## Product
A small six-axis industrial arm with an air gripper. Machine builders will fit it into their own cells to load, sort and hand over goods.

## Why
They need a fast arm that reaches across a machine, stands in a narrow gap and can be washed down.

## Targets
- Reach: 892 mm from the base axis to the wrist centre.
- Payload: 7 kg at the tool flange, with the gripper still fitted.
- Speed: at least 340 degrees/s on the first three axes, 480 on the next two and 900 on the last.
- Travel: base at least 300 degrees in all; wrist bend at least 110 degrees each way.
- Repeatability: 0.05 mm.
- Gripper: round containers of 60 mm and 0.5 kg.
- Mass: 33 kg at most.
- Base, with its fixed sockets: within 330 x 210 mm.
- Shoulder: no wider than 270 mm, loose tool lines aside.

## Safety
- It holds its pose under load when power fails, and still knows its position afterwards.
- Base, shoulder and elbow have mechanical travel limits. Driving into one at rated torque must not damage the structure.

## Environment and service
- Three shifts, 0 to 40 °C, arm body IP67.
- Wearing parts and cables are renewed on site, and any batteries from outside.

## Interfaces
- Tool face: ISO 9409-1-31.5-4-M5.
- Customer's stand: M10 bolts.
- Our existing six-axis cabinet: 200 V servo supply, 24 V and 5 V, through one size 6B connector with 55 pins.
- Air: 6 bar, 4 mm hose.

## Business
- 3,000 a year.
- Middle of the market: cost matters, but not ahead of uptime.
- We machine, paint, wire and assemble in house. Regular suppliers cover castings, forgings, sheet metal, mouldings, rubber, gears, motors, electronics and pneumatics.

## Design

## What the stretched arm asks

The worst static case is the arm stretched level. I split the reach into a 75 mm shoulder offset, a 400 mm upper arm, a 75 mm elbow offset and a 410 mm forearm: 75 + 400 + √(75² + 410²) = 892 mm. The flange is 80 mm beyond the wrist centre.

At the shoulder, J2, the payload gives 7 × 9.81 × 0.90 = 62 N m. The links and gripper add about as much again, so I estimate 123 N m. The elbow, J3, sees 34 N m from the payload and about 53 in all. J1 carries no gravity load, only acceleration.

Repeatability chooses the gearing. One arc minute of play at J1 moves a flange 965 mm out by 0.28 mm, so ordinary planetary gearheads are out. I take strain-wave reducers with built-in crossed-roller bearings on all six axes.

## Keeping the shoulder narrow

The simplest J2 drive puts the motor in line with its reducer. That motor is 113 mm long and would start 86 mm from the centre plane, so it would end at 199 mm. With 118 mm on the other side the shoulder becomes 317 mm wide, against 270 allowed. I lay the motor across the turret and drive the reducer by a belt in the right cheek. The shoulder is then 236 mm over its covers.

J1 has the same problem upright. A motor on its axis needs 99 mm of height under a reducer that sits only 66 mm above the floor, and it would fill the cable's way. It stands in a box behind the axis instead, and the reducer is hollow.

J3, J4 and J5 are belt-driven too. J6 is direct, with its motor inside the wrist. Moving that motor back would need shafts and bevel gears through J5. Its bought parts weigh 0.22 kg and cost J2 under 2 N m, so it stays.

## Forks, and a way for the cable

J2, J3 and J5 could be overhung from one side. I use forks, with the reducer at one cheek and a ball bearing on a hollow steel stub at the other. At J2 the two bearings are about 115 mm apart. A 127 N m sideways jerk from J1 becomes a pair of 1.1 kN forces, and the reducer's bearing need not take the tilt alone. The stub is also the cable's way through the joint, so J2 and J3 use solid-shaft reducers. The stub's shoulder stays clear of its bearing, because the reducer alone locates the link sideways.

One harness rises through J1, crosses the left cheeks, passes both stubs and the hollow J4, and ends in the forearm.

## Drives

Three motor sizes serve six axes. Efficiency is taken as 80%.

| Axis | Belt × reducer | Rated / peak, N m | Motor rpm at top speed |
|---|---|---|---|
| J1 | 1.5 × 50 | 72 / 127 | 5,625 at 450 degrees/s |
| J2 | 1.14 × 100 | 140 / 204 | 7,200 at 380 |
| J3 | 1 × 80 | 61 / 96 | 6,930 at 520 |
| J4 | 1.6 × 50 | 19 / 44 | 7,330 at 550 |
| J5 | 1 × 80 | 19 / 29 | 7,270 at 545 |
| J6 | direct × 51 | 10 / 23 | 8,500 at 1,000 |

J2 needs 123 / (113.6 × 0.8) = 1.35 N m from a 1.7 N m motor. It holds the arm up without rest, so its stator and rotor are 14 mm longer than those of J1 and J3. J3 needs 0.83 N m of 1.6. At J4 and J5 the payload, 80 mm from the wrist centre, asks only 5.5 N m.

Every motor has a spring-applied brake. J2's holds 2 × 113.6 = 227 N m and J3's 160, both well above the static load. Four C cells in the base keep the encoders' turn counts.

## Castings and covers

The links are hollow, with openings smaller than the room inside. Pressure die casting would destroy the sand cores this needs, and milling from solid wastes most of the block. At 3,000 a year, gravity die casting in A356-T6 with sand cores fits. Most walls are 4.5 mm. At the upper arm's waist, counting only the two 68 mm flats 99 mm apart, J2's 204 N m peak gives about 7 MPa, against some 60 for A356-T6 in fatigue, so stiffness and casting practice govern. Bearing and reducer seats are milled afterwards.

The covers are open dishes without undercuts, so they are pressure die-cast in A380, 2 to 2.5 mm thick. Flat gaskets seal them. The shoulder covers have no screws along the front edge and seal on soft foam instead.

Motor housings are turned from 6061, and the stators are shrunk in for heat and earthing. The J4 motor sits in the closed elbow, so a 15 mm aluminium carrier leads its heat into the casting, at an estimated 1 K/W. Shafts are 42CrMo4.

## Ends of travel

J2 and J3 stop on hardened dowels of 16 and 12 mm, which run in grooves between urethane pads. J2 at rated torque presses with 140 / 0.048 = 2.9 kN on 16 × 11.5 mm, or 16 MPa. Where the stretched arm's weight pushes too, 263 N m makes that 30 MPa, and about 120 at the mouth of the dowel's hole, where the casting yields at some 165. J1 turns 340 degrees, which leaves its groove no room for pads. Its pin is therefore a slider between two long pads in a pocket of the base. J5 stops on an M8 screw. J4 and J6 have software limits only.

## The gripper

I buy a 180 degree air gripper of 2 N m and add jaws with bent steel prongs in silicone sleeves. Shut, they enclose 44 mm, so a 60 mm container is gripped before they close. The contact is 112 mm from the pivot. If the two fingers share the torque, each presses with 1 / 0.112 = 9 N. With a friction of 0.5 that carries 9 N, against 5 N for 0.5 kg. That serves slow moves only. With the gripper hanging down at full reach, J1 at its full 450 degrees/s pulls a container outward with 0.5 × 7.85² × 0.892 = 27 N, and it can fly off. A stronger gripper is needed, its torque to be worked out for such swings; its mass will load J2 and J3. Heavier goods need another tool on the flange.

## Building and servicing it

Motors and input shafts are built as cartridges on the bench. The turret is lowered into the base and bolted from below. Upper arm, elbow and wrist each enter their fork, are bolted on the reducer side first and get their stub second. Forearm and spacer are bolted on through the elbow's open back. The harness is drawn in from the base before the covers go on, and meets each motor at latched plugs under a cover.

Belts are tensioned by sliding the motor in slots. Each pulley has one flange, on opposite sides in a pair, so no belt is prised over a flange. The cells sit under their own lid on the rear cover.

## Check against the brief

- **Reach 892 mm:** met.
- **Payload 7 kg:** met by calculation with its centre at the tool face, stretched level: J2 123 of 140 N m, J3 53 of 61. Every 100 mm further out adds 7 N m to both. That is with the present gripper; with the stronger one the payload is open until both sums are redone.
- **Speed:** met as a ceiling on every axis. The J2 and J3 reducers must run in oil for it, at 6,300 and 6,900 rpm. Short moves do not get there. At J1 the payload alone, 6.5 kg m² when stretched, needs about 90 degrees to reach full speed at peak torque.
- **Travel:** met, 340 degrees at the base and 125 each way at the wrist.
- **Repeatability:** to be tested.
- **Gripper:** size met; grip in fast moves not met until the gripper is stronger, and then to be tested.
- **Mass:** to be weighed; 29.8 kg is expected with the present gripper, and more with the stronger one.
- **Base:** met, 298 × 190 mm with the socket. **Shoulder:** met, 236 mm.
- **Holding and position after power loss:** met by brakes and cells, whose 8 Ah or so feed six encoders at 1 mA each for some 55 days. The gripper's hold isn't shown: its valve must be piped to keep it shut without current.
- **Mechanical limits:** the castings carry rated torque and the arm's weight by calculation, to be tested. Whether the pads bear 30 MPa has to be worked out from their maker's data before release. A run-away at full speed crushes them; controller limits and brakes must prevent that.
- **IP67:** to be tested. The foam joints and the J5 input, which has a contact-sealed bearing but no room for a lip seal, are the doubtful places.
- **0 to 40 °C, three shifts:** to be tested, the J4 motor first. The reducers' life is still to be calculated from a working cycle, J2's above all.
- **Service on site:** met in layout. The harness is renewed at each overhaul. The J1 and J4 belts loop round it, so they are changed while it is out, and the bottom plate is reached only with the arm off its stand.
- **Interfaces:** met, with M5 on 31.5 mm, M10 at the foot, a 4 mm air inlet and 54 pins used. Run to the cabinet by themselves, the leads of the gripper's two switches would miss its single connector, so they plug into the forearm's tool socket, whose inputs run through the 55 pins.
- **Cost:** not costed.

Some weak spots stay open. With two joints far out at once, the gripper's hoses and leads bend to 14 and 7 mm radius, where 20 and 16 are usual, so they are wear parts. Neither can stay so, and a split hose drops the container: they need longer loops that keep 20 and 16 mm, to be worked out over the whole travel and tried at its ends. J5's reducer is held by six screws instead of eight, because two would stand over the J6 motor. With 2 kN of preload each and a friction of 0.15, they carry 6 × 2,000 × 0.15 × 0.0325 = 58 N m, against a peak of 29. Small closed shrinkage voids may remain in the hubs of the upper arm and elbow: the foundry must show on cut first castings that none reaches a seat or thread, or change its feeding.

The model that follows still has the weak gripper and the short hoses and leads, and is not released until all are changed.

design.py (build123d, millimetres) builds the pieces and their assembly, and ends with product, the parts list, where each made piece names the folder of its shop programs. Its other words: bodies: what moves as one, the first standing still; joins: how the copies of a body hold; joints: a tree, each at 0 in the pose drawn; couples: gears, screws, belts and cables; order: each copy with the way it comes from, and how far; show: about six seconds of the product at work; stands: false if it is held, hung or bolted down; mounted: what a wall, door or bench holds; yearly: how many are made in a year; spec: the ratings, loads, sizes and flows of such a product; drives: what moves each axis; tools: tool points with their payload; harnesses: wires and cables with their ends, holds and runs, cut to length. Part 1 of 5:

FILE: design.py
"""Six-axis industrial arm, 892 mm reach, with a 180 degree air gripper.

Each link is drawn about its own axis with the arm at zero: x forward, y to the left, z up.
The castings part at y = 0, are drawn along y, and come from the foundry in temper T6.
"""

import math
from collections import defaultdict
from contextlib import contextmanager
from functools import cache
from typing import NamedTuple

from build123d import *


X, Y, Z = Vector(1, 0, 0), Vector(0, 1, 0), Vector(0, 0, 1)
UP = (Align.CENTER, Align.CENTER, Align.MIN)


class Holes(NamedTuple):
    """Like holes that start at points on a face; out is the face's normal."""
    points: list
    out: Vector
    d: float
    depth: float
    kind: str = "plain"  # plain, blind, reamed, tapped (blind) or threaded (through)


class Seat(NamedTuple):
    """A machined bore or spot face from z0 to z1 of a frame; with a corner radius, a square pocket."""
    frame: Plane
    d: float
    z0: float
    z1: float
    corner: float = 0


class Ring(NamedTuple):
    """A ball bearing or lip seal."""
    name: str
    bore: float
    d: float
    width: float

    @property
    def split(self):
        return self.bore + 0.32 * (self.d - self.bore)


class Pulley(NamedTuple):
    """It has a D bore and one flange. A sunk end screw clamps its boss on the bearing; with no screw it is pressed on."""
    name: str
    teeth: int
    pitch: int
    bore: float
    width: float
    cheek: float
    boss: float
    boss_d: float
    screw: int = 0
    outer_flange: bool = False

    @property
    def pitch_r(self):
        return self.teeth * self.pitch / math.tau

    @property
    def r(self):
        return self.pitch_r - PITCH_LINE[self.pitch]

    @property
    def washer_z(self):
        return self.width - 0.8 * self.screw

    @property
    def shaft_end(self):
        return self.washer_z - 0.5 * bool(self.screw)


class Reducer(NamedTuple):
    """A hat-type strain-wave unit. Its circular spline ends at z = 0, its flexspline at -length."""
    size: str
    ratio: int
    d: float
    length: float
    race: float
    race_pcd: float
    race_screw: float
    race_sink: float
    spline_d: float
    spline_pcd: float
    spline_screw: float
    race_count: int
    spline_count: int
    mesh_d: float
    pilot: float
    cam: tuple
    cam_bore: float
    o_ring: int
    grams: int
    skirt: float = 0

    @property
    def back_pilot(self):
        """The recess in the flexspline's rigid rim, which also keeps the diaphragm off the seat."""
        return self.spline_d - 2


class Motor(NamedTuple):
    """A servo motor. Its flange's front is z = 0, and its body lies below. Those of one size share flange, shield, brake and cap."""
    name: str
    size: str
    rating: str
    holds: float
    d: float
    pcd: float
    square: float
    flange: float
    slots: float
    screw: int
    housing: float
    shield: float
    stator_d: float
    stack: float
    winding: float
    rotor_d: float
    rotor_bore: float
    front: Ring
    rear: Ring
    brake_d: float
    brake: float
    brake_pcd: float
    brake_screw: int
    standout: float
    pulley: Pulley
    grams: tuple
    longer: float = 0

    @property
    def bore(self):
        """Shrunk onto the stator, which it earths and cools; it is still tight at 100 degrees C."""
        return self.stator_d - round(0.0014 * self.stator_d, 2)

    @property
    def shield_z(self):
        return -self.flange - self.housing

    @property
    def brake_z(self):
        return self.shield_z - self.shield

    @property
    def board_z(self):
        return self.brake_z - self.brake - BOARD_POST

    @property
    def stack_z(self):
        return -self.flange - SPIGOT - self.winding - 0.5

    @property
    def ledge(self):
        """The bore of the shoulder that the stator stops on."""
        return self.stator_d - 2


class Drive(NamedTuple):
    """A belt-driven joint. Its frame lies on the circular spline's face, z toward the pulley, x toward the motor.

    The shaft's tail runs in a second bearing, in the driven link; behind that of a hollow shaft lies a lip seal.
    """
    name: str
    frame: Plane
    reducer: Reducer
    motor: Motor
    pulley: Pulley
    belt: int
    bearing: Ring
    seal: Ring
    tail: Ring
    wall: float
    flange: float
    recess: float
    pulley_z: float
    tail_seal: Ring = None

    @property
    def hollow(self):
        return "hollow" in self.reducer.size

    @property
    def centres(self):
        a, b = self.pulley.pitch_r, self.motor.pulley.pitch_r
        free = self.belt - math.pi * (a + b)
        return (free + math.sqrt(free**2 - 8 * (a - b) ** 2)) / 4

    @property
    def motor_frame(self):
        """On the face that the motor's flange is screwed to."""
        return shifted(self.frame, self.centres, 0, self.pulley_z - self.motor.standout - self.motor.flange)

    @property
    def bearing_z(self):
        return self.pulley_z - self.pulley.boss - self.bearing.width

    @property
    def tail_z(self):
        """The far face of the tail's bearing. That of J5 stands above its floor, clear of the J6 motor."""
        return (RIM_SPIGOT if self.name == "J5" else -self.tail.width) - self.reducer.length

    @property
    def tail_seal_z(self):
        return self.tail_z - 2 * END_FLOAT - self.tail_seal.width


class Stub(NamedTuple):
    """A hollow journal opposite a reducer. Its flange sits on z = 0."""
    name: str
    bearing: Ring
    seal: Ring
    bore: float
    length: float
    wall: float
    flange_d: float
    flange: float
    pcd: float
    screw: int


class Cover(NamedTuple):
    """A dished cover with its rim on z = 0. An outline is a run of corner circles (x, y, r), anticlockwise."""
    corners: tuple
    inset: float
    height: float
    bevel: float
    screws: tuple
    screw: int
    wall: float = 2.5
    seat: float = 5
    slope: float = 3
    foam: bool = False

    @property
    def gasket(self):
        return FOAM if self.foam else GASKET

    @property
    def gap(self):
        return FOAM_GAP if self.foam else GASKET_GAP


class Stop(NamedTuple):
    """A hard stop: the pin of one link runs in a groove of the next, between two pads. mouth is where the pin enters it at zero."""
    joint: str
    axis: Vector
    mouth: Vector
    out: Vector
    pin: int
    groove: float
    length: float
    pad: float

    @property
    def r(self):
        return self.mouth.cross(self.axis).length


class Groove(NamedTuple):
    """A slot along the arc through three points of a face; out is the face's normal."""
    line: list
    out: Vector
    width: float
    depth: float


class Tie(NamedTuple):
    """A cable tie round a limb of that side view, between two y. The leads that it holds lie on seat, and run along its x."""
    side: tuple
    y0: float
    y1: float
    edge: float
    seat: Plane


def shifted(frame, x=0, y=0, z=0):
    return Plane(frame.from_local_coords((x, y, z)), frame.x_dir, frame.z_dir)


def polar(r, angle):
    return r * math.cos(math.radians(angle)), r * math.sin(math.radians(angle))


def circle(pcd, count, start=None):
    first = 180 / count if start is None else start
    return [polar(pcd / 2, first + 360 * k / count) for k in range(count)]


def four(x, y):
    return [(x, y), (-x, y), (-x, -y), (x, -y)]


def oblong(x0, x1, y0, y1, r):
    return (x1 - r, y1 - r, r), (x0 + r, y1 - r, r), (x0 + r, y0 + r, r), (x1 - r, y0 + r, r)


def holes(frame, z, spots, d, depth, kind="plain", side=1):
    return Holes([frame.from_local_coords((u, v, z)) for u, v in spots], frame.z_dir * side, d, depth, kind)


def flank(y):
    """The plane at y, with x and z as its axes."""
    return Plane.XZ.offset(-y)


# ---------------------------------------------------------------- axes

SHOULDER_X, SHOULDER_Z = 75, 330
UPPER_ARM, ELBOW_OFFSET, FOREARM, FLANGE_X = 400, 75, 410, 80
HEADING = -90
POSE = {"J1": -75, "J2": 22, "J3": 21, "J4": 92, "J5": 85, "J6": 0}
TRAVEL = {"J1": (-170, 170), "J2": (-100, 145), "J3": (-74, 195), "J4": (-190, 190), "J5": (-125, 125), "J6": (-360, 360)}

# ---------------------------------------------------------------- shop practice

DRAFT, POCKET_DRAFT, COVER_DRAFT = 1, 2, 3
LEAN = math.tan(math.radians(DRAFT))
WALL, STOCK, RIM_STOCK = 4.5, 1.5, 0.5
RIM, CORE_PRINT, CAST_FILLET, CHEEK_EDGE = 4.5, 20, 3, 4
GASKET, GASKET_GAP, FOAM, FOAM_GAP, SEALING_WASHER_D, SEALING_WASHER = 1, 0.8, 1.5, 1, 7.2, 1
LEAD_IN, SLIP, PRESS, BOND = 0.4, 0.04, 0.02, 0.04
CLOSE_BOND, RUBBER_PRESS, CAP_PRESS, END_FLOAT = 0.02, 0.2, 0.7, 0.3
FIT_K5, FIT_M5, FIT_N7, PLAY = 0.006, 0.01, 0.008, 0.1  # journals and seats for bearings, and a milled spigot's clearance
SPIGOT, PILOT, SHOULDER, FLAT = 2, 2, 2, 1
DRILL_POINT, REAMER_ROOM = 140, 1
THREAD = {2: 0.4, 2.5: 0.45, 3: 0.5, 4: 0.7, 5: 0.8, 6: 1, 8: 1.25, 10: 1.5, 12: 1, 16: 1.5}
CLEAR = {2: 2.4, 2.5: 2.9, 3: 3.4, 4: 4.5, 5: 5.5, 6: 6.6, 10: 11}
HEAD = {2: 3.8, 2.5: 4.5, 3: 5.5, 4: 7, 5: 8.5, 6: 10, 8: 13, 10: 16}  # ISO 4762
KEY = {2: 1.5, 2.5: 2, 3: 2.5, 4: 3, 5: 4, 6: 5, 8: 6, 10: 8}
SCREW_LENGTHS = (4, 5, 6, 8, 10, 12, 14, 16, 18, 20, 22, 25, 30, 35)
WASHER = {4: (4.3, 12, 1), 5: (5.3, 15, 1.2), 10: (10.5, 20, 2)}  # ISO 7093, and ISO 7089 for M10
SLOT_WASHER = {3: (3.2, 7, 0.5), 4: (4.3, 9, 0.8)}  # ISO 7089, on the motors' slots
MARK_D, MARK = 2, 0.5  # two drilled dots meet across each joint at zero

# ---------------------------------------------------------------- drive parts

B684, B688, B698 = Ring("684", 4, 9, 4), Ring("688", 8, 16, 5), Ring("698", 8, 19, 6)
B6001, B6901 = Ring("6001", 12, 28, 8), Ring("6901", 12, 24, 6)
B6705, B6805, B6807 = Ring("6705", 25, 32, 4), Ring("6805", 25, 37, 7), Ring("6807", 35, 47, 7)
SEAL_15, SEAL_28, SEAL_38 = Ring("15", 15, 28, 5), Ring("28", 28, 37, 4), Ring("38", 38, 47, 5)
SEAL_10, SEAL_22, SEAL_32 = Ring("10", 10, 16, 4), Ring("22", 22, 32, 5), Ring("32", 32, 42, 5)
SEAL_25, SEAL_120 = Ring("25", 25, 32, 4), Ring("120", 120, 135, 6)
WEAR_SLEEVE = Ring("Wear sleeve", 119.4, SEAL_120.bore, 12)  # a hard track for the large seal
O_RING, O_RING_GROOVE = 1.5, (2, 1.2)
CIRCLIP, CIRCLIP_WIDE, CIRCLIP_GAP, CIRCLIP_GROOVE = 1, 2, 5, (1.1, 0.5)  # plain rings for bores, without lugs

PITCH_LINE = {3: 0.38, 5: 0.57}  # HTD 3M and 5M
BELT_BACK = {3: 1.2, 5: 1.7}
# The two pulleys of a belt have their flanges on opposite sides.
J1_PULLEY = Pulley("J1 pulley", teeth=33, pitch=5, bore=35, width=16, cheek=1.5, boss=3, boss_d=38)
J2_PULLEY = Pulley("J2 pulley", teeth=25, pitch=5, bore=12, width=16, cheek=1.5, boss=3, boss_d=17, screw=5)
J3_PULLEY = J2_PULLEY._replace(name="J3 pulley", teeth=22)
J4_PULLEY = Pulley("J4 pulley", teeth=40, pitch=3, bore=25, width=9, cheek=1, boss=3, boss_d=28)
J5_PULLEY = Pulley("J5 pulley", teeth=25, pitch=3, bore=8, width=9, cheek=1, boss=1.5, boss_d=10.5, screw=4, outer_flange=True)
ARM_PULLEY = J3_PULLEY._replace(name="Arm motor pulley", boss=4, outer_flange=True)
WRIST_PULLEY = J5_PULLEY._replace(name="Wrist motor pulley", boss=6, outer_flange=False)

REDUCER_1 = Reducer("25 hollow", 50, d=110, length=34, race=22, race_pcd=102, race_screw=4, race_sink=0, spline_d=85, spline_pcd=77,
                    spline_screw=4, race_count=12, spline_count=12, mesh_d=63, pilot=66, cam=(-15, -4), cam_bore=38, o_ring=91, grams=1350)
REDUCER_2 = REDUCER_1._replace(size="25", ratio=100, cam_bore=12, grams=1310)
REDUCER_3 = Reducer("20", 80, d=90, length=29, race=19, race_pcd=83, race_screw=3, race_sink=0, spline_d=70, spline_pcd=62,
                    spline_screw=3, race_count=12, spline_count=16, mesh_d=51, pilot=54, cam=(-13, -4), cam_bore=12, o_ring=72, grams=810)
REDUCER_4 = Reducer("17 hollow", 50, d=80, length=26, race=17, race_pcd=73, race_screw=3, race_sink=0, spline_d=60, spline_pcd=54,
                    spline_screw=3, race_count=12, spline_count=8, mesh_d=43, pilot=46, cam=(-12, -4), cam_bore=28, o_ring=62, grams=570)
REDUCER_5 = Reducer("17 flat", 80, d=74, length=15, race=13, race_pcd=65, race_screw=2.5, race_sink=5, spline_d=53, spline_pcd=48.5,
                    spline_screw=2.5, race_count=8, spline_count=12, mesh_d=43, pilot=44, cam=(-9, -3), cam_bore=8, o_ring=57, grams=380, skirt=4)
REDUCER_6 = Reducer("14 compact", 50, d=62, length=22, race=17, race_pcd=55, race_screw=2.5, race_sink=3, spline_d=44, spline_pcd=31.5,
                    spline_screw=3, race_count=8, spline_count=6, mesh_d=35, pilot=20, cam=(-15, -9), cam_bore=8, o_ring=47, grams=380)
FLEX_WALL, FLEX_RELIEF, RIM_SPIGOT, SKIRT_WALL = 0.5, 1.5, 1, 1.5

ARM_MOTOR = Motor("Arm motor", "Arm motor", "200 V 500 W 1.6 N m 4 A, 7500 rpm at most", holds=2, d=68, pcd=62, square=68, flange=10, slots=28, screw=4, housing=54, shield=6,
                  stator_d=56, stack=36, winding=5, rotor_d=36, rotor_bore=15, front=B6001, rear=B6901,
                  brake_d=46, brake=16, brake_pcd=39, brake_screw=3, standout=ARM_PULLEY.boss - SHOULDER, pulley=ARM_PULLEY, grams=(430, 230, 170))
# J2 holds the arm up without rest, and has a longer stack: 15 kPa in its air gap at rated torque. Its back EMF is 185 V at 7,200 rpm.
LONGER_STACK = 14
SHOULDER_MOTOR = ARM_MOTOR._replace(name="Shoulder motor", rating="200 V 550 W 1.7 N m 4 A, 7500 rpm at most", grams=(570, 320, 170),
                                    housing=ARM_MOTOR.housing + LONGER_STACK, stack=ARM_MOTOR.stack + LONGER_STACK, longer=LONGER_STACK)
WRIST_MOTOR = Motor("Wrist motor", "Wrist motor", "200 V 100 W 0.3 N m 1 A, 8500 rpm at most", holds=0.4, d=48, pcd=42, square=52, flange=6, slots=20.5, screw=3, housing=40, shield=5,
                    stator_d=35, stack=24, winding=3, rotor_d=18, rotor_bore=10, front=B688, rear=B688,
                    brake_d=30, brake=12, brake_pcd=25, brake_screw=2, standout=WRIST_PULLEY.boss - SHOULDER, pulley=WRIST_PULLEY, grams=(135, 32, 55))
SLOT_TRAVEL, AIR_GAP, FLANGE_CORNER, LEAD_NOTCH = 3, 0.5, 6.5, 10
# The rear bearing's outer ring slides in its seat, where a wave washer preloads it.
PRELOAD_ROOM, WAVES = 0.8, 3
WAVE_WASHER = {B6901: (0.3, 1.6, 30), B688: (0.15, 1.4, 13)}  # strip, free height, newtons as fitted
BOARD_D, BOARD, BOARD_POST, BOARD_SCREW = 30, 1.6, 4, 2
BOARD_SPOTS = [(0, 12), (0, -12)]
MAGNET_D, MAGNET, MAGNET_GAP = 6, 2.5, 2.8
MAGNET_CUP_D, MAGNET_FLOOR, MAGNET_STEM_D, MAGNET_STEM = 8, 1.5, 3, 4
CAP_WALL, CAP_ROOM, CAP_SLOT, SHUT_OFF = 1.5, 7.5, 15, 4

J1_Z, TURRET_GAP, FORK_GAP, ELBOW_FRONT = 66, 74, 63, 85
BELT_CHEEK, CABLE_CHEEK = 34, -32  # the inner faces of the wrist fork
J2_BELT_ANGLE = 226
J1 = Drive("J1", Plane((0, 0, J1_Z), -X, -Z), REDUCER_1, ARM_MOTOR, J1_PULLEY, 335,
           B6807, SEAL_38, B6807, wall=12, flange=5, recess=1.5, pulley_z=24, tail_seal=SEAL_32)
J2 = Drive("J2", Plane((SHOULDER_X, -TURRET_GAP - 1, SHOULDER_Z), X.rotate(Axis.Y, -J2_BELT_ANGLE), -Y), REDUCER_2, SHOULDER_MOTOR, J2_PULLEY, 435,
           B6001, SEAL_15, B688, wall=6, flange=5, recess=1, pulley_z=18)
J3 = Drive("J3", Plane((0, -FORK_GAP - 1, UPPER_ARM), -Z, -Y), REDUCER_3, ARM_MOTOR, J3_PULLEY, 460,
           B6001, SEAL_15, B688, wall=6, flange=4, recess=1, pulley_z=18)
J4 = Drive("J4", Plane((ELBOW_FRONT - 1, 0, ELBOW_OFFSET), -Z, -X), REDUCER_4, WRIST_MOTOR, J4_PULLEY, 177,
           B6805, SEAL_28, B6805, wall=6, flange=4, recess=1, pulley_z=20, tail_seal=SEAL_22)
J5 = Drive("J5", Plane((0, BELT_CHEEK + 1, 0), -X, Y), REDUCER_5, WRIST_MOTOR, J5_PULLEY, 285,
           B698, None, B684, wall=3, flange=2.5, recess=1, pulley_z=7.5)
J6_FRAME = Plane((70, 0, 0), Z, X)

# The same frames, as seen from the link that each joint moves.
J2_ON_ARM = Plane((0, J2.frame.origin.Y, 0), X, -Y)
J3_ON_ELBOW = Plane((0, J3.frame.origin.Y, 0), X, -Y)
J4_ON_SPACER = Plane((J4.frame.origin.X - FOREARM, 0, 0), -Z, -X)

ARM_STUB = Stub("Arm stub", B6807, SEAL_38, bore=29, length=23, wall=7, flange_d=60, flange=4, pcd=50, screw=4)
WRIST_STUB = Stub("Wrist stub", B6705, SEAL_25, bore=21, length=15.5, wall=5, flange_d=44, flange=2, pcd=36, screw=3)
J2_STUB = Plane((SHOULDER_X, TURRET_GAP + ARM_STUB.wall, SHOULDER_Z), J2.frame.x_dir, Y)
J3_STUB = Plane((0, FORK_GAP + ARM_STUB.wall, UPPER_ARM), -Z, Y)
J5_STUB = Plane((0, CABLE_CHEEK - WRIST_STUB.wall, 0), -X, -Y)
J2_STUB_ON_ARM, J3_STUB_ON_ELBOW = Plane((0, J2_STUB.origin.Y, 0), X, Y), Plane((0, J3_STUB.origin.Y, 0), X, Y)
LINK_GAP, CABLE_GAP, CHEEK_FLOOR = 2, 3, 5  # a link's cable side is faced, which leaves it 2 mm to enter its fork
STUB_FLOAT = 0.4  # a stub is centred by its bearing, and then screwed tight where it lies
SHAFT_WALL, TUBE_WALL, TUBE_GAP, TUBE_FLANGE, TUBE_PLAY, TUBE_DRAFT, TUBE_LEDGE = 3, 1.2, 0.5, 2, 0.3, 0.5, 4

# ---------------------------------------------------------------- base

FOOT_REAR, FOOT_FRONT, FOOT_HALF, FOOT, FOOT_CORNER = -150, 95, 95, 12, 6
FOOT_BOLTS = [(78, 78), (-132, 81), (-132, -81), (78, -78)]
FOOT_BOLT, BOLT_SEAT_D, BOLT_SEAT_Z = 10, 21, 9
BOLT_GRIP = BOLT_SEAT_Z + WASHER[FOOT_BOLT][2]
BASE_R, BASE_TOP, BOX_TOP, BASE_REAR, BOX_HALF, BOX_CORNER = 83, 155, 153, -142, 70, 10
DECK, BASE_FLOOR, COLLAR = 7, 12, 8
TOOLING_SPOTS = circle(97, 6)
BASE_PLAN = ((0, 0, BASE_R), (BASE_REAR + 6, BOX_HALF - BOX_CORNER, BOX_CORNER), (BASE_REAR + 6, BOX_CORNER - BOX_HALF, BOX_CORNER))
PLATE_SIZE, PLATE, PLATE_BACK, PLATE_Z = (60, 40), 0.5, 92, 46  # the rating plate
HATCH_SCREWS = ((60, 0), (-141, 0), *[(x, side * y) for side in (1, -1) for x, y in ((42, 43), (0, 60), (-45, 57), (-88, 54), (-128, 51))])
HATCH = Cover(((0, 0, 66), (-132, 42, 14), (-132, -42, 14)), 0, 2, 0, HATCH_SCREWS, 3)
HATCH_DEPTH, HATCH_LEDGE = 5, 11
HATCH_FRAME = Plane((0, 0, HATCH_DEPTH), X, -Z)
PANEL_FRAME = Plane((BASE_REAR, 0, 83), -Y, -X)
PANEL = Cover(oblong(-66, 66, -66, 66, 14), 0, 30, 4, tuple(four(62, 62)), 4, seat=6)
PANEL_TOP, PANEL_BOSS, PANEL_FOOT = Plane.XY.offset(PANEL.height), 6, 16
BATTERY_V, BATTERY_WINDOW, BATTERY_FLANGE, BATTERY_CORNER = 22, (110, 58), (116, 72), 13
BATTERY_SPOTS, HOLDER_SPOTS, HOLDER_FLANGE = four(35, 32.5), [(0, 32.5), (0, -32.5)], 5
CELL_D, CELL, CELL_SPOTS, HOLDER_DEEP, HOLDER_WALL, LID = 26.2, 50, four(25, 13.3), 19, 1.5, 5  # IEC LR14
SOCKET_V, SOCKET_WINDOW, SOCKET_FLANGE, SOCKET_SPOTS = -37, (52, 35), (80, 43), four(35, 16)  # bulkhead housing size 6B
SOCKET_BODY, SOCKET_INSERT, SOCKET_HOOD, SOCKET_DEEP, SOCKET_PLATE, SOCKET_SCREW = (58, 43), (44, 34), 29, 4, 4, 4
AIR_INLET, EARTH_STUD = (50, -35), (-50, -35)

# ---------------------------------------------------------------- turret

RING_BOTTOM, RING_KNEE, RING_TOP, RING_TOP_R = 156, 185, 226, 76
TURRET_RIM, BARREL_R = 104, 62
CHEEK = ((SHOULDER_X, SHOULDER_Z, 64), (-34.5, 216.5, 55), (24, 200, 34))
SADDLE = ((170, 202), (82, 203), (38, 269), (-45, 254.5), (-110, 232))
# Its long front edge has no screw, so it seals on soft foam, with washers as stops
SHOULDER_COVER = Cover(CHEEK, TURRET_RIM * LEAN, 13, 9, ((-30, 295), (-80, 235), (-60, 175), (42, 178)), 4, foam=True)
COVER_POST_PCD, COVER_POST_TOP = 77, 111
COVER_POSTS = [(SHOULDER_X + u, SHOULDER_Z + v) for u, v in circle(COVER_POST_PCD, 4, 0)]
TURRET_WINDOW = ((14, 222, 30), (-36, 212, 30))
SADDLE_BOSS_D, SADDLE_BOSS = 10, 17.5  # it keeps the hole of the J2 motor's top screw blind

# ---------------------------------------------------------------- upper arm

ARM_HALF, FORK_RIM, FORK_R, FORK_CORNER, FORK_END = 50.5, 85, 47.5, 28, 178
WAIST_FLAT, WAIST_HALF, WAIST_EDGE = 34, 70, 14
FORK_KNEE, FLARE_Y, FLARE_ANGLE = 280, 36, 25
FORK = ((0, UPPER_ARM, FORK_R), *oblong(-ARM_HALF, ARM_HALF, FORK_END, FORK_KNEE + FORK_CORNER, FORK_CORNER)[1:], (ARM_HALF - FORK_CORNER, FORK_KNEE, FORK_CORNER))
FORK_SIDE = (*FORK[:2], (FORK_CORNER - ARM_HALF, 0, FORK_CORNER), (BARREL_R - FORK_CORNER - 0.3, 0, FORK_CORNER))
CROTCH_Z, CROTCH_ANGLE = 266, 15
SCOOP_Z, SCOOP_R, SCOOP_ANGLE = 212, 64, 22
BEVEL_X, BEVEL_ANGLE = -27, 53  # the crotch's rear edge, which the forearm passes over
HOLLOW_Z, HOLLOW_R, HOLLOW = 120, 360, 9  # the arm's back, which clears the J2 motor at the rear stop
FORK_COVER = Cover(FORK, 1.9, 29.2, 7, ((44, 402), (-44, 402), (-46, 298), (-44, 197), (44, 197), (46, 298)), 4, seat=7, slope=14)
FORK_BELT_COVER = FORK_COVER._replace(height=17.2)
FORK_WINDOW = ((0, 218, 30),)

# ---------------------------------------------------------------- elbow

ELBOW_R, ELBOW_TOP, ELBOW_CORNER, ELBOW_HIP = 51, 126, 20, 58
# x, underside, half width at the hip, half width at the top
ELBOW_ROWS = ((-70, -22, 61, 50), (0, -36, 61, 50), (36, -30, 61, 50), (90, 29, 48, 47))
ELBOW_BACK, ELBOW_BACK_ANGLE, ELBOW_LEDGE = 53, 20, 10
BACK_NORMAL = (-X).rotate(Axis.Y, ELBOW_BACK_ANGLE)
BACK_FRAME = Plane(BACK_NORMAL * ELBOW_BACK, -Y, BACK_NORMAL)
ELBOW_COVER = Cover(((25, 89, 24), (-25, 89, 24), (-36, 42, 24), (-36, -18, 24), (36, -18, 24), (36, 42, 24)), 0, 28, 13,
                    ((34, 108), (-34, 108), (-58, 40), (-44, -36), (44, -36), (58, 40)), 4, slope=14)
ELBOW_PLUGS, ELBOW_PLUG = ((68, 47, 99), (41, 56, 38)), 5

# ---------------------------------------------------------------- forearm and wrist

SPACER_REAR, FOREARM_ROOT, COLLAR_END = ELBOW_FRONT + 1 - FOREARM, -230, -207
FOREARM_HALF_Y, FOREARM_HALF_Z, FOREARM_CORNER = 50, 46, 12
BELT_RIM, CABLE_RIM, CHEEK_R = 40, -37, 37.5
FOREARM_SIDE = ((0, 0, CHEEK_R), (-80, 26, 20), (-186, 26, 20), (-186, -26, 20), (-80, -26, 20))
# The fork's root is a round prow, whose flanks lie along the wrist's nose at the ends of its travel and run out into the sides.
PROW_R, PROW_FILLET, WEDGE_R = 30, 7, 50
PROW_Z = FOREARM_HALF_Z + PLAY - PROW_R
PROW = ((-61, 0, 12), (-92, PROW_Z, PROW_R), (-220, PROW_Z, PROW_R), (-220, -PROW_Z, PROW_R), (-92, -PROW_Z, PROW_R))
WEDGE = ((-76, BELT_CHEEK, 43), (-51, 10, 10), (-36, BELT_CHEEK, 21.5))  # the corners of the facet that slopes from the prow up to the belt cheek
FOREARM_SCREWS = tuple((x, s * z) for s in (1, -1) for x, z in ((30, 14), (-14, 33), (-64, 40), (-142, 42), (-195, 38)))
BELT_COVER = Cover(FOREARM_SIDE, BELT_RIM * LEAN, 13.5, 6, FOREARM_SCREWS, 3, wall=2, seat=7)
CABLE_COVER = BELT_COVER._replace(height=14.2, seat=9)
COVER_CROWN_R, COVER_CROWN = 25, 3
ROOT_FRAME = Plane((FOREARM_ROOT, 0, 0), Y, -X)
ROOT_SPOTS, ROOT_SCREW, ROOT_WALL, ROOT_PILOT, ROOT_BORE = four(36, 32), 5, 8, 60, 48
ROOT_RING, WELL_D, END_CAP = 72, 10, 4
WRIST_R, WRIST_EDGE = 38.5, 1.5
WRIST_TOP, WRIST_BOTTOM, NOSE_R, NOSE_FLAT, NOSE_START, NOSE_END = 20, -30, 33, 32, 24, 48
SKIRT_OPEN = 48  # the skirt of the J5 reducer laps over the wrist body, and ends so many degrees to each side of the nose
J6_MOTOR_FRAME = Plane((NOSE_END + RIM_SPIGOT, 0, 0), Z, X)
WRIST_FLOOR, WRIST_LEDGE, WRIST_ROOF, TAIL_BOSS_D = -18.5, 9, 15, 15
J6_BODY_D, J6_FLANGE_D, J6_PCD, J6_SCREW = 37, 46, 42, 2  # the J6 motor, a cartridge that is bolted into the nose
J6_FACE, J6_HEADS, J6_JOINT, J6_SEAT = -RIM_SPIGOT, -3.2, -5, -8
J6_CLIP_HUB_D, J6_CLIP_HUB, J6_SEAL_BOSS_D, J6_SEAL_BOSS = 19, 1.5, 22, 4.5  # on the two faces of its front shield

# ---------------------------------------------------------------- hard stops

# The controller's limits end the travel a degree short of the pads. At rated torque the pads of J1, J2, J3 and J5 bear 10, 16, 13 and 14 MPa,
# and the castings stay apart. A run-away at speed crushes the pads, which are then renewed.
OVERTRAVEL, STOP_BOSS, J1_STOP_R = 1, 12, 75
J2_STOP_ARM, J3_STOP_ARM, J5_STOP_ARM = X.rotate(Axis.Y, -315) * 48, X.rotate(Axis.Y, -305) * 40, X.rotate(Axis.Y, -145) * 29
J1_STOP = Stop("J1", Z, Vector(J1_STOP_R, 0, RING_BOTTOM), -Z, pin=8, groove=7, length=7.5, pad=0)
J2_STOP = Stop("J2", Y, J2_STOP_ARM + Y * (TURRET_GAP - CABLE_GAP), Y, pin=16, groove=12, length=35, pad=12)
J3_STOP = Stop("J3", -Y, J3_STOP_ARM + Y * (FORK_GAP - CABLE_GAP), Y, pin=12, groove=10, length=32, pad=8)
J5_STOP = Stop("J5", -Y, J5_STOP_ARM + Y * WRIST_BOTTOM, -Y, pin=8, groove=8, length=14, pad=8)
J2_STOP_SEAT, J3_STOP_SEAT = (Plane(stub.origin + arm + Y * STOP_BOSS, X, Y) for stub, arm in ((J2_STUB, J2_STOP_ARM), (J3_STUB, J3_STOP_ARM)))
J5_STOP_SEAT = Plane(J5_STUB.origin + J5_STOP_ARM, -X, -Y)  # its pin is a screw that clamps nothing: 6 N m, with threadlocker
# The travel of J1 leaves its groove no room for pads: its pin is a slider that lies between two long ones, in a pocket of the base.
SLIDER_ANGLE, POCKET_ANGLE = 10, 40
J1_POCKET = Groove([Vector(*polar(J1_STOP_R, side * POCKET_ANGLE), BASE_TOP) for side in (-1, 0, 1)], Z, J1_STOP.pin + 1, 12)

# ---------------------------------------------------------------- ties

TIE_WIDE, TIE, TIE_HEAD = 3.6, 1, (6, 6, 4.5)
LEAD_D, LEADS_D, TIE_RAMP = 2.2, 3.8, 8  # a switch's lead, the two together, and how far from them the tie lifts off
FOREARM_TIE = Tie(oblong(-260, -180, -FOREARM_HALF_Z, FOREARM_HALF_Z, 20), -FOREARM_HALF_Y, FOREARM_HALF_Y, FOREARM_CORNER, Plane((-221, 27, FOREARM_HALF_Z)))

# ---------------------------------------------------------------- tool

# The flange face is ISO 9409-1-31.5-4-M5.
TOOL_D, TOOL_PCD, TOOL_SCREW, TOOL_RECESS_D, TOOL_RECESS, TOOL_DOWEL = 40, 31.5, 5, 20, 4, 5
TOOL_FLANGE = FLANGE_X - J6_FRAME.origin.X
FLANGE_SPOTS = [polar(TOOL_PCD / 2, a + b) for a in (90, 180, 270) for b in (-16, 16)]
ADAPTER_D, ADAPTER, STEM_D = 44, 8, 22
SHANK_D, SHANK_END = 16, 47  # the stem's end, inside the gripper
GRIPPER_Z, GRIPPER_NECK, GRIPPER_SQUARE, GRIPPER_BEVEL = 33, 84, 30, 4
GRIPPER_GROOVE, GRIPPER_GROOVE_Y = (3, 1.5), 7
GRIPPER_END, HEAD_FLARE, HEAD_THICK, HEAD_WIDE, HEAD_CORNER = 120, 94, 16, 46, 5
PIVOT_Y, PIVOT_Z, FINGER, FINGER_THICK, FINGER_WIDE = 8, 116, 45, 6, 9
FINGER_PIN, PINION_TEETH = 4, 20
JAW_START, JAW_END, JAW_WIDE, JAW, JAW_BACK, JAW_EDGE = 17, 73, 22, 20, -13, 1
JAW_SPOTS, JAW_SCREW = [(0, 24), (0, 39)], 3
PRONG_D, PRONG_PITCH, PRONG_Z, PRONG_BAR, PRONG_BAR_WIDE = 5, 43, -5, 7, 9
BAR_SCREW_PITCH = 13
PRONG_SLEEVE_D = 6  # clear silicone, for grip; the shut prongs enclose 44
PRONG_BENDS = ((8, -42), (39, 90))  # radius, angle
PRONG_STRAIGHT, PRONG_TIP = 8, 2
# A speed controller stands on each port. Its frame's x is the way its side outlet points; there an elbow is plugged in.
FITTING_Z = (78, 39)
GRIPPER_PORTS = [Plane((0, -GRIPPER_SQUARE / 2, z), way, -Y) for z, way in zip(FITTING_Z, (-Z, -X))]
BANJO_D, BANJO_Z, BANJO_REACH, KNOB_D, KNOB_TOP, CONTROLLER_SHANK = 10, 6, 12, 7, 23, 4
ELBOW_D, ELBOW_REACH, ELBOW_RISE, PLUG_IN = 8, 6, 13, 5
# On the other side, a rail carries the two switches that tell open and shut.
RAIL_FRAME = Plane((0, GRIPPER_SQUARE / 2, sum(FITTING_Z) / 2), Z, Y)
RAIL_SIZE, RAIL, RAIL_SPOTS = (51, 12), 7, [(-7, 0), (7, 0)]
SWITCH_SPOTS = [(z - RAIL_FRAME.origin.Z, 0) for z in FITTING_Z]
SWITCH_D, SWITCH_SHANK, SWITCH_TOP, SWITCH_NUT = 8, 6, 14, (11, 3)
GRIPPER_TIE_MOUNTS = {line: Plane((side * GRIPPER_SQUARE / 2, 0, RAIL_FRAME.origin.Z), Z, X * side) for line, side in (("hoses", -1), ("leads", 1))}

# ---------------------------------------------------------------- harness and air

HOSE_D, HOSE_BORE, TRUNK_D, LIMB_D, BRANCH_D, SHELF = 4, 2.5, 11, 8, 5, 5
CLIP_BAND, CLIP_WIDE, CLIP_TAB, CLIP_SCREW, CLIP_STUD = 1.5, 9, 1.5, 3, 8
# A clip's frame lies on its seat, at its screw; the bundle runs along x and lies toward +y.
BASE_CLIP = Plane((-62, -11, HATCH_DEPTH - GASKET_GAP))
TURRET_CLIP = Plane((10, J2_STUB.origin.Y, 277), -J2.frame.x_dir, Y)
FORK_CLIP = Plane((-11, J3_STUB.origin.Y, 282), Z, Y)
FOREARM_POST, FOREARM_POST_LENGTH = Plane((-180, J5.motor_frame.origin.Y - SHELF, -10), X, -Y), 20
TIE_MOUNT, TIE_BRIDGE = Plane((-12, WRIST_FLOOR, 19), Z, Y), 3.2
CHEEK_CLIP = Plane((-63, CABLE_RIM, -21), X, -Y)
# The J4 motor's heat goes through its carrier and the input housing's flange into the elbow. That flange's screws lie in notches under the carrier.
CARRIER, CARRIER_Z, CARRIER_BORE, CARRIER_WAIST_R, CARRIER_CLIP_POST = 15, 18, 44.8, 10, 50
BELT_ROOM, HEAD_NOTCH = 1, 6
CARRIER_SPOTS = [polar(REDUCER_4.spline_pcd / 2, angle) for angle in (-72, 72, 157.5, -157.5)]
CARRIER_POST_SPOT = polar(REDUCER_4.spline_pcd / 2, -90)
VALVE_FRAME = Plane((-172, FOREARM_POST.origin.Y, 24), X, -Y)
VALVE_SIZE, VALVE_SPOTS = (40, 20, 42), [(-14, 0), (14, 0)]
FOREARM_DECK = Plane.XY.offset(FOREARM_HALF_Z - 1)
OUTLET_SPOTS, EXHAUST_SPOT, TOOL_SOCKET_SPOT = [(-180, 0), (-164, 0)], (-172, 15), (-122, -12)
PORT_SPOTS, PORT_STEM, GROMMET_D, GROMMET_LIP = [*OUTLET_SPOTS, EXHAUST_SPOT], 8, 12, 1.5


# ================================================================ features that pieces share

def outline(corners, inset=0.0):
    """The face inside a taut line round corner circles."""
    circles = [(Vector(x, y), r - inset) for x, y, r in corners]
    if len(circles) == 1:
        return Face(Wire.make_circle(circles[0][1], Plane(circles[0][0])))
    normals = []
    for (a, ra), (b, rb) in zip(circles, circles[1:] + circles[:1]):
        normals.append((b - a).normalized().rotate(Axis.Z, -math.degrees(math.acos((ra - rb) / (b - a).length))))
    edges = []
    for k, (centre, r) in enumerate(circles):
        before, after = normals[k - 1], normals[k]
        sweep_angle = math.degrees(math.atan2(before.cross(after).Z, before.dot(after))) % 360
        following, following_r = circles[(k + 1) % len(circles)]
        edges.append(Edge.make_three_point_arc(centre + before * r, centre + before.rotate(Axis.Z, sweep_angle / 2) * r, centre + after * r))
        edges.append(Edge.make_line(centre + after * r, following + after * following_r))
    return Face(Wire(edges))


def polygon(points):
    return Face(Wire.make_polygon(points))


def arc_slot(r, width, start, end):
    with BuildSketch() as sketch:
        SlotArc(Edge.make_three_point_arc(*(polar(r, angle) for angle in (start, (start + end) / 2, end))), width)
    return sketch.face()


def prism(face, frame, z0, z1, taper=0.0, edge=0.0):
    """A face pushed from z0 to z1 of a frame, narrowing by taper, with its far edge rounded."""
    way = frame.z_dir * math.copysign(1, z1 - z0)
    start = frame.offset(z0) * face
    if start.normal_at().dot(way) < 0:
        start = -start
    with BuildPart() as body:
        extrude(start, abs(z1 - z0), dir=way)
        if taper:
            sides = [f for f in body.faces() if abs(f.normal_at().dot(way)) < 0.5]
            draft(sides, Plane(frame.offset(z0).origin, z_dir=way), taper)
        if edge:
            fillet(body.faces().sort_by(Axis((0, 0, 0), way))[-1].edges(), edge)
    return body.part


def rod(d, frame, z0, z1, taper=0.0, edge=0.0):
    return prism(outline(((0, 0, d / 2),)), frame, z0, z1, taper, edge)


def drafted(face, right, left, edge=0.0):
    """A side view drawn out both ways from the parting, to y = right and y = left."""
    with BuildPart() as body:
        add([prism(face, Plane.XZ, 0, -y, DRAFT, edge) for y in (right, left)])
    return body.part


def turned(steps, frame=Plane.XY):
    """A half section of (diameter, z) points, revolved about the frame's z."""
    section = polygon([frame.from_local_coords((d / 2, 0, z)) for d, z in steps])
    with BuildPart() as body:
        revolve(section, Axis(frame.origin, frame.z_dir))
    return body.part


def sleeve(bore, d, z0, z1):
    return [(bore, z0), (d, z0), (d, z1), (bore, z1)]


def pilot_depth(pattern):
    """How deep the drill's full diameter goes."""
    return pattern.depth + (3 * THREAD[pattern.d] if pattern.kind == "tapped" else 0)


def drill_point(d):
    return d / 2 / math.tan(math.radians(DRILL_POINT / 2))


def zero_mark(spot, out):
    return Holes([Vector(spot) + out * MARK], out, MARK_D, 2 * MARK, "blind")


def drill(*patterns):
    """Cuts hole patterns from the part being built."""
    for pattern in patterns:
        steps = [(0, 0), (pattern.d, 0), (pattern.d, -pattern.depth), (0, -pattern.depth)]
        if pattern.kind == "tapped":
            core, floor = pattern.d - THREAD[pattern.d], -pilot_depth(pattern)
            steps[-1:] = [(core, -pattern.depth), (core, floor), (0, floor - drill_point(core))]
        elif pattern.kind == "blind":
            steps[-1] = (0, -pattern.depth - drill_point(pattern.d))
        add([turned(steps, Plane(point, z_dir=pattern.out)) for point in pattern.points], mode=Mode.SUBTRACT)


def seat_corners(seat):
    half = seat.d / 2
    return oblong(-half, half, -half, half, seat.corner) if seat.corner else ((0, 0, half),)


def bore(*seats):
    """Cuts seats from the part being built."""
    for seat in seats:
        add(prism(outline(seat_corners(seat)), seat.frame, seat.z0, seat.z1), mode=Mode.SUBTRACT)


def lead_in(*seats):
    """Chamfers the mouths of seats, which lie at their z1."""
    for seat in seats:
        inward = math.copysign(LEAD_IN, seat.z0 - seat.z1)
        add(turned([(0, seat.z1 - inward), (seat.d + 4 * LEAD_IN, seat.z1 - inward), (seat.d - 2 * LEAD_IN, seat.z1 + 2 * inward), (0, seat.z1 + 2 * inward)], seat.frame), mode=Mode.SUBTRACT)


def face_off(*frames):
    """Takes off all that stands above each frame."""
    for frame in frames:
        add(rod(1200, frame, 0, 40), mode=Mode.SUBTRACT)


def outward(y):
    return Plane((0, y, 0), X, Y * math.copysign(1, y))


# ---------------------------------------------------------------- covers

@cache
def rim_screws(cover):
    """Each rim screw's place, and the way from there to the cover's edge."""
    edge = outline(cover.corners, cover.inset).outer_wire()
    line = outline(cover.corners, cover.inset + cover.screw / 2 + 3.5).outer_wire()
    spots = [line.closest_points(Vector(*near))[0] for near in cover.screws]
    return [(Vector(round(spot.X, 1), round(spot.Y, 1)), (edge.closest_points(spot)[0] - spot).normalized()) for spot in spots]


def rim_spots(cover):
    return [(spot.X, spot.Y) for spot, _ in rim_screws(cover)]


def rim_lugs(cover, r):
    """A tongue round each rim screw, running out past the edge."""
    return [outline(((spot.X, spot.Y, r), ((spot + way * 12).X, (spot + way * 12).Y, r + 1))) for spot, way in rim_screws(cover)]


def rim_taps(cover, frame, side=1):
    return holes(frame, 0, rim_spots(cover), cover.screw, 8, "tapped", side)


def opening(cover):
    """What the rim and its screw bosses leave open."""
    with BuildSketch() as sketch:
        add(outline(cover.corners, cover.inset + RIM))
        add(rim_lugs(cover, cover.screw / 2 + 3.3), mode=Mode.SUBTRACT)
    return sketch.face()


def dome(cover, wall, bottom):
    """The outside of a cover, or with wall its inside."""
    slope = math.tan(math.radians(cover.slope))
    with BuildPart() as body:
        add(prism(outline(cover.corners, cover.inset + wall + bottom * slope), Plane.XY, bottom, cover.height - wall, cover.slope))
        chamfer(body.edges().group_by(Axis.Z)[-1], cover.bevel - 0.6 * wall)
        creases = [e for e in body.edges() if e.bounding_box().size.Z < 0.01 and e.center().Z > 0]
        fillet(creases, cover.bevel * 0.7 - wall * 0.6)
    return body.part


def cover_forms(cover):
    """The outer body of a die-cast cover, with its screw notches, and the room inside it."""
    notch, top = HEAD[cover.screw] / 2 + 0.7, cover.height + 1
    mouth = notch + (top - cover.seat) * math.tan(math.radians(POCKET_DRAFT))
    with BuildPart() as outer:
        add(dome(cover, 0, -RIM_STOCK))
        add([prism(lug, Plane.XY, top, cover.seat, POCKET_DRAFT, 0.6) for lug in rim_lugs(cover, mouth)], mode=Mode.SUBTRACT)
        add([rod(cover.screw, Plane(spot), cover.seat + 1, -1, DRAFT) for spot, _ in rim_screws(cover)], mode=Mode.SUBTRACT)
    with BuildPart() as room:
        add(dome(cover, cover.wall, -2))
        add([prism(lug, Plane.XY, -3, cover.height, -POCKET_DRAFT) for lug in rim_lugs(cover, notch + cover.wall - 0.5)], mode=Mode.SUBTRACT)
    return outer.part, room.part


def cover_holes(cover):
    return holes(Plane.XY, 0, rim_spots(cover), CLEAR[cover.screw], cover.seat, side=-1)


def finished_cover(forms, *patterns):
    outer, room = forms
    with BuildPart() as part:
        add(outer)
        add(room, mode=Mode.SUBTRACT)
        face_off(Plane.XY.reverse())
        drill(*patterns)
    return part.part


def make_gasket(cover):
    with BuildPart() as part:
        with BuildSketch():
            add(outline(cover.corners, cover.inset))
            add(opening(cover), mode=Mode.SUBTRACT)
            with Locations(rim_spots(cover)):
                Circle((SEALING_WASHER_D + 0.2 if cover.foam else CLEAR[cover.screw]) / 2, mode=Mode.SUBTRACT)
        extrude(amount=cover.gasket)
    return part.part


def cheek_gap(region, cheek, half):
    """The sand core between two cheeks, which rounds their inner edges."""
    with BuildPart() as body:
        add(drafted(region, -half - CHEEK_EDGE, half + CHEEK_EDGE))
        for side in (-1, 1):
            add(prism(outline(cheek, half * LEAN - 0.3), Plane.XZ, side * (half + 10), side * half, edge=CHEEK_EDGE), mode=Mode.SUBTRACT)
    return body.part


def tray(cover, floor, rim):
    """The hollow of a cheek, from its floor out through its rim."""
    return prism(opening(cover), Plane.XZ, -rim - math.copysign(STOCK + 1, rim), -floor, DRAFT)


# ---------------------------------------------------------------- what a joint asks of its two links

def spline_spots(drive):
    return circle(drive.reducer.spline_pcd, drive.reducer.spline_count, 0)


def race_spots(reducer):
    """J5 goes without the two screws that would stand over the J6 motor."""
    if reducer is REDUCER_5:
        return [(u, v) for u, v in circle(reducer.race_pcd, reducer.race_count, 0) if abs(v) > J6_BODY_D / 2]
    return circle(reducer.race_pcd, reducer.race_count)


def cartridge_bore(drive):
    return Seat(drive.frame, drive.reducer.pilot, -drive.recess - 1, drive.wall)


def cartridge_seat(drive, height):
    return Seat(drive.frame, drive.reducer.spline_d + 2, drive.wall, drive.wall + height)


def spline_seat(drive):
    return Seat(drive.frame, drive.reducer.spline_d + 1, 0, -drive.recess - 1)


def spline_holes(drive):
    return holes(drive.frame, drive.wall, spline_spots(drive), CLEAR[drive.reducer.spline_screw], drive.wall)


def motor_seat(drive, height):
    return Seat(drive.motor_frame, drive.motor.square + SLOT_TRAVEL + 1, 0, height, corner=7)


def motor_way(drive):
    return Seat(drive.motor_frame, drive.motor.d + SLOT_TRAVEL + 0.5, -max(drive.wall + 2, 10), 0)


def motor_taps(drive):
    return holes(drive.motor_frame, 0, four(drive.motor.slots, drive.motor.slots), drive.motor.screw, 2.5 * drive.motor.screw + 1.5, "tapped")


def race_seat(reducer, frame, mouth):
    return Seat(frame, reducer.d + SLIP, -reducer.length, mouth)


def race_taps(reducer, frame):
    return holes(frame, -reducer.length, race_spots(reducer), reducer.race_screw, 2 * reducer.race_screw + 1.5, "tapped")


def stub_bore(stub, frame):
    return Seat(frame, stub.bearing.bore + 3 + STUB_FLOAT, -stub.wall - 1, 0)


def stub_seat(stub, frame, d=None):
    return Seat(frame, d or stub.flange_d + 2, 0, STOP_BOSS + STOCK + 1)


def stub_taps(stub, frame):
    return holes(frame, 0, circle(stub.pcd, 4), stub.screw, stub.wall, "threaded")


def support_face(frame, r):
    return Seat(frame, 2 * r + 2, -ARM_STUB.wall - CABLE_GAP, -ARM_STUB.wall)


def support_seat(stub, frame, gap=CABLE_GAP):
    return Seat(frame, stub.bearing.d - FIT_N7, -stub.length, -stub.wall - gap)


def tube_d(drive):
    return drive.bearing.bore - 2 * (SHAFT_WALL + TUBE_GAP)


def tube_seats(drive, frame):
    """The tail's lip seal is pressed down on the guide tube's flange."""
    floor = drive.tail_seal_z - TUBE_FLANGE
    return Seat(frame, drive.tail_seal.d, floor, tail_seat(drive, frame).z0), Seat(frame, tube_d(drive) + 4, floor - WALL - 1, floor)


def tail_seat(drive, frame):
    """The tail bearing's outer ring slides in it, and stays clear of its floor."""
    return Seat(frame, drive.tail.d + FIT_M5, drive.tail_z - 2 * END_FLOAT, drive.tail_z + drive.tail.width)


def tail_hub(drive, frame):
    """The metal round the seats of a hollow shaft's tail."""
    return rod(drive.tail.d + 2 * WALL, frame, -drive.reducer.length, drive.tail_seal_z - TUBE_FLANGE - TUBE_LEDGE, edge=CAST_FILLET)

def tail_cores(drive, frame):
    """The sand in that hub: in the seal's seat, and through the cable way."""
    seat, way = tube_seats(drive, frame)
    mouth = 2 * WALL - drive.reducer.length
    return rod(seat.d - 2 * STOCK, frame, mouth, seat.z0 + STOCK, DRAFT, CAST_FILLET), rod(way.d - 2 * STOCK, frame, mouth, way.z0 - 1)


def circlip_groove(bearing, z):
    """The bearing lies between its housing's shoulder and a circlip, whose face is at z."""
    (width, depth), middle = CIRCLIP_GROOVE, z - CIRCLIP / 2
    return Seat(Plane.XY, bearing.d + 2 * depth, middle - width / 2, middle + width / 2)


def stop_groove(stop):
    low, high = TRAVEL[stop.joint]
    beyond = OVERTRAVEL + math.degrees((stop.pad - 0.5) / stop.r)
    line = [stop.mouth.rotate(Axis((0, 0, 0), stop.axis), -angle) for angle in (low - beyond, (low + high) / 2, high + beyond)]
    return Groove(line, stop.out, stop.pin + 1, stop.groove)


def groove(slot, stock=0):
    """As milled, or with stock as cast."""
    face = Plane(slot.line[1] + slot.out * 2 * STOCK, z_dir=slot.out)
    with BuildSketch() as sketch:
        SlotArc(Edge.make_three_point_arc(*map(face.to_local_coords, slot.line)), slot.width - 2 * stock)
    return prism(sketch.face(), face, 0, stock - slot.depth - 2 * STOCK, POCKET_DRAFT if stock else 0)


def stop_hole(stop, seat):
    return holes(seat, 0, [(0, 0)], stop.pin - PRESS, STOP_BOSS + ARM_STUB.wall, "reamed")


def clip_holes(frames, depth, d=CLIP_SCREW):
    """The spot faces and tapped holes of cable clips."""
    points, out = [frame.origin for frame in frames], frames[0].z_dir
    return Holes([point + out * 2 for point in points], out, 14, 2), Holes(points, out, d, depth, "threaded")


def clip_boss(frame):
    return rod(12, frame, -3, STOCK, 10)


def stop_boss(stop, seat):
    return rod(stop.pin + 13, seat, -STOP_BOSS - 3, 0, 5)


def stop_dimple(stop, seat):
    return rod(stop.pin - 2 * STOCK, seat, 1, 3.5 - STOP_BOSS - ARM_STUB.wall, POCKET_DRAFT)


def cored(seat, back, ahead):
    """The print that a sand core sends out through a bore, which keeps its stock."""
    return rod(seat.d - 2 * STOCK, seat.frame, back, ahead, DRAFT)


def motor_bosses(drive):
    return [rod(18, Plane(point, z_dir=drive.frame.z_dir), -3, STOCK, 10) for point in motor_taps(drive).points]


def pad(seat, depth):
    """The raised floor, with stock, from which a seat is cut."""
    return prism(outline(seat_corners(seat), -3), seat.frame, seat.z0 - depth, seat.z0 + STOCK, 10)


# ================================================================ base

NECK_SEAL_SEAT = Seat(Plane.XY, SEAL_120.d, BASE_TOP - SEAL_120.width, BASE_TOP)
NECK_WAY = Seat(Plane.XY, SEAL_120.bore + 4, BASE_TOP - COLLAR - 2, BASE_TOP - SEAL_120.width)
FOOT_HOLES = holes(Plane.XY, BOLT_SEAT_Z, FOOT_BOLTS, CLEAR[FOOT_BOLT], BOLT_SEAT_Z)
FOOT_SEATS = holes(Plane.XY, FOOT + 2, FOOT_BOLTS, BOLT_SEAT_D, FOOT + 2 - BOLT_SEAT_Z)
TOOLING_HOLES = holes(Plane.XY, J1_Z + 2, TOOLING_SPOTS, CLEAR[5], J1.wall + 5)
BASE_MARK = zero_mark((BASE_R, 0, BASE_TOP - 3), X)
HATCH_TAPS = holes(HATCH_FRAME, 0, rim_spots(HATCH), HATCH.screw, BASE_FLOOR - HATCH_DEPTH + 1.5, "tapped")


@cache
def base_casting():
    """The body that the die forms, and its sand cores."""
    with BuildPart() as outer:
        add(prism(outline(BASE_PLAN, 0.5), Plane.XY, 2, BOX_TOP + 1.5, edge=8))
        add(drafted(polygon([(BASE_REAR - 3, 0), (FOOT_FRONT, 0), (FOOT_FRONT, BOX_TOP + 1), (BASE_REAR - 3, BOX_TOP + 1)]), -FOOT_HALF, FOOT_HALF), mode=Mode.INTERSECT)
        add(rod(2 * BASE_R, Plane.XY, 1, BASE_TOP + 4))
        with BuildPart() as foot:
            add(drafted(polygon([(FOOT_REAR - 1, -3), (FOOT_FRONT + 1, -3), (FOOT_FRONT + 1, FOOT), (FOOT_REAR - 1, FOOT)]), -FOOT_HALF, FOOT_HALF))
            fillet([e for e in foot.edges().filter_by(Axis.Z) if abs(e.center().Y) > 1], FOOT_CORNER)
        add(drafted(polygon([(-200, -10), (200, -10), (200, BASE_TOP + 3), (-200, BASE_TOP + 3)]), -100, 100), mode=Mode.INTERSECT)
    deck_z, hub_z = J1_Z - J1.wall - STOCK, J1_Z + J1.recess
    with BuildPart() as core:
        add(prism(outline(BASE_PLAN, WALL + 0.5), Plane.XY, BASE_FLOOR, BOX_TOP - 4, edge=CAST_FILLET))
        add(rod(400, PANEL_FRAME, -6, 20), mode=Mode.SUBTRACT)
        add(turned([(0, deck_z), (400, deck_z), (400, deck_z + DECK), (2 * BASE_R + 30, deck_z + DECK), (2 * BASE_R - 4, hub_z), (0, hub_z)]), mode=Mode.SUBTRACT)
        add([rod(2 * BASE_R - 4, Plane.XY, BASE_TOP - COLLAR, BASE_TOP), groove(J1_POCKET, -4)], mode=Mode.SUBTRACT)
        add(rod(J1.reducer.pilot - 2 * STOCK, J1.frame, -5, J1.wall + 7))
        add([rod(motor_way(J1).d - 2 * STOCK, J1.motor_frame, -16, 5), prism(outline(oblong(0, 40, -18, 18, 1)), J1.motor_frame, -16, 5)])
        add(rod(NECK_WAY.d - 2 * STOCK, Plane.XY, BOX_TOP - 20, BASE_TOP + 60))
        add(prism(outline(HATCH.corners, HATCH_LEDGE), Plane.XY, -60, BASE_FLOOR + 1))
        add([prism(lug, PANEL_FRAME, -14, 0) for lug in rim_lugs(PANEL, 5)], mode=Mode.SUBTRACT)
        add(prism(opening(PANEL), PANEL_FRAME, -7, 60))
    pocket = arc_slot(J1_STOP_R, J1_POCKET.width - 2.4, -POCKET_ANGLE, POCKET_ANGLE)
    return outer.part, [core.part, prism(pocket, Plane.XY.offset(BASE_TOP), 1.2 - J1_POCKET.depth, CORE_PRINT)]


def cast(casting):
    """Starts the part being built from its raw casting."""
    outer, cores = casting
    add(outer)
    for core in cores:
        add(core, mode=Mode.SUBTRACT)


def make_base():
    with BuildPart() as part:
        cast(base_casting())
        face_off(Plane.XY.reverse(), Plane.XY.offset(BASE_TOP))
        add(prism(outline(oblong(-90, 90, PANEL_FOOT - PANEL_FRAME.origin.Z, 90, 1)), PANEL_FRAME, 0, 10), mode=Mode.SUBTRACT)
        add(prism(outline(HATCH.corners, -0.5), HATCH_FRAME, 0, HATCH_DEPTH), mode=Mode.SUBTRACT)
        bore(NECK_SEAL_SEAT, NECK_WAY, cartridge_bore(J1), cartridge_seat(J1, 3), spline_seat(J1), motor_seat(J1, 3), motor_way(J1))
        lead_in(NECK_SEAL_SEAT, cartridge_bore(J1))
        drill(FOOT_SEATS, FOOT_HOLES, TOOLING_HOLES, HATCH_TAPS, rim_taps(PANEL, PANEL_FRAME), spline_holes(J1), motor_taps(J1), BASE_MARK)
        add(groove(J1_POCKET), mode=Mode.SUBTRACT)
    return part.part


def plate_frame():
    """On the flat right side of the base's box."""
    side = outline(BASE_PLAN, 0.5).edges().filter_by(GeomType.LINE).sort_by(Axis.Y)[0]
    rear, front = (Vector(corner) for corner in side.vertices().sort_by(Axis.X))
    ahead = (front - rear).normalized()
    return Plane(front - ahead * PLATE_BACK + Z * PLATE_Z, ahead, ahead.cross(Z))


def make_rating_plate():
    with BuildPart() as part:
        extrude(centred(PLATE_SIZE, 2), PLATE, dir=Z)
    return part.part


HATCH_HOLES = holes(Plane.XY, HATCH.height, rim_spots(HATCH), CLEAR[HATCH.screw], HATCH.height)
HATCH_STUD_HOLE = Holes([HATCH_FRAME.offset(GASKET_GAP).to_local_coords(BASE_CLIP.origin)], -Z, CLIP_SCREW, HATCH.height)


def make_bottom_plate():
    with BuildPart() as part:
        extrude(outline(HATCH.corners), HATCH.height, dir=Z)
        drill(HATCH_HOLES, HATCH_STUD_HOLE)
    return part.part


BATTERY_FRAME, SOCKET_FRAME = shifted(PANEL_TOP, 0, BATTERY_V), shifted(PANEL_TOP, 0, SOCKET_V)
BATTERY_TAPS = holes(BATTERY_FRAME, -PANEL_BOSS, BATTERY_SPOTS, 3, PANEL_BOSS, "threaded", -1)
SOCKET_TAPS = holes(SOCKET_FRAME, -PANEL_BOSS, SOCKET_SPOTS, SOCKET_SCREW, PANEL_BOSS, "threaded", -1)
INLET_TAP = holes(PANEL_TOP, -PANEL_BOSS, [AIR_INLET], 10, PANEL_BOSS, "threaded", -1)
EARTH_TAP = holes(PANEL_TOP, -PANEL_BOSS, [EARTH_STUD], 4, PANEL_BOSS, "threaded", -1)
HOLDER_HOLES = holes(BATTERY_FRAME, -PANEL_BOSS, HOLDER_SPOTS, CLEAR[3], PANEL_BOSS, side=-1)
PANEL_HOLES = (BATTERY_TAPS, HOLDER_HOLES, SOCKET_TAPS, INLET_TAP, EARTH_TAP)


def centred(size, r, inset=0.0):
    return outline(oblong(-size[0] / 2, size[0] / 2, -size[1] / 2, size[1] / 2, r), inset)


def connector_cover_forms():
    shell, hollow = cover_forms(PANEL)
    with BuildPart() as outer:
        add(shell)
        for frame, size in ((BATTERY_FRAME, BATTERY_WINDOW), (SOCKET_FRAME, SOCKET_WINDOW)):
            add(prism(centred(size, 4), frame, -PANEL_BOSS - 0.5, 1, -COVER_DRAFT), mode=Mode.SUBTRACT)
    with BuildPart() as room:
        add(hollow)
        add([rod(pattern.d + 4, Plane(point), 0, PANEL_BOSS - 1, -10) for pattern in PANEL_HOLES for point in pattern.points], mode=Mode.SUBTRACT)
    return outer.part, room.part


def make_connector_cover():
    return finished_cover(connector_cover_forms(), cover_holes(PANEL), *PANEL_HOLES)


# ================================================================ turret

NECK_FACE = J1_Z + REDUCER_1.length
NECK_END, NECK_LEAD, NECK_D = NECK_FACE - 3, 1, WEAR_SLEEVE.bore - 0.4
NECK_FLOOR = NECK_FACE + 11
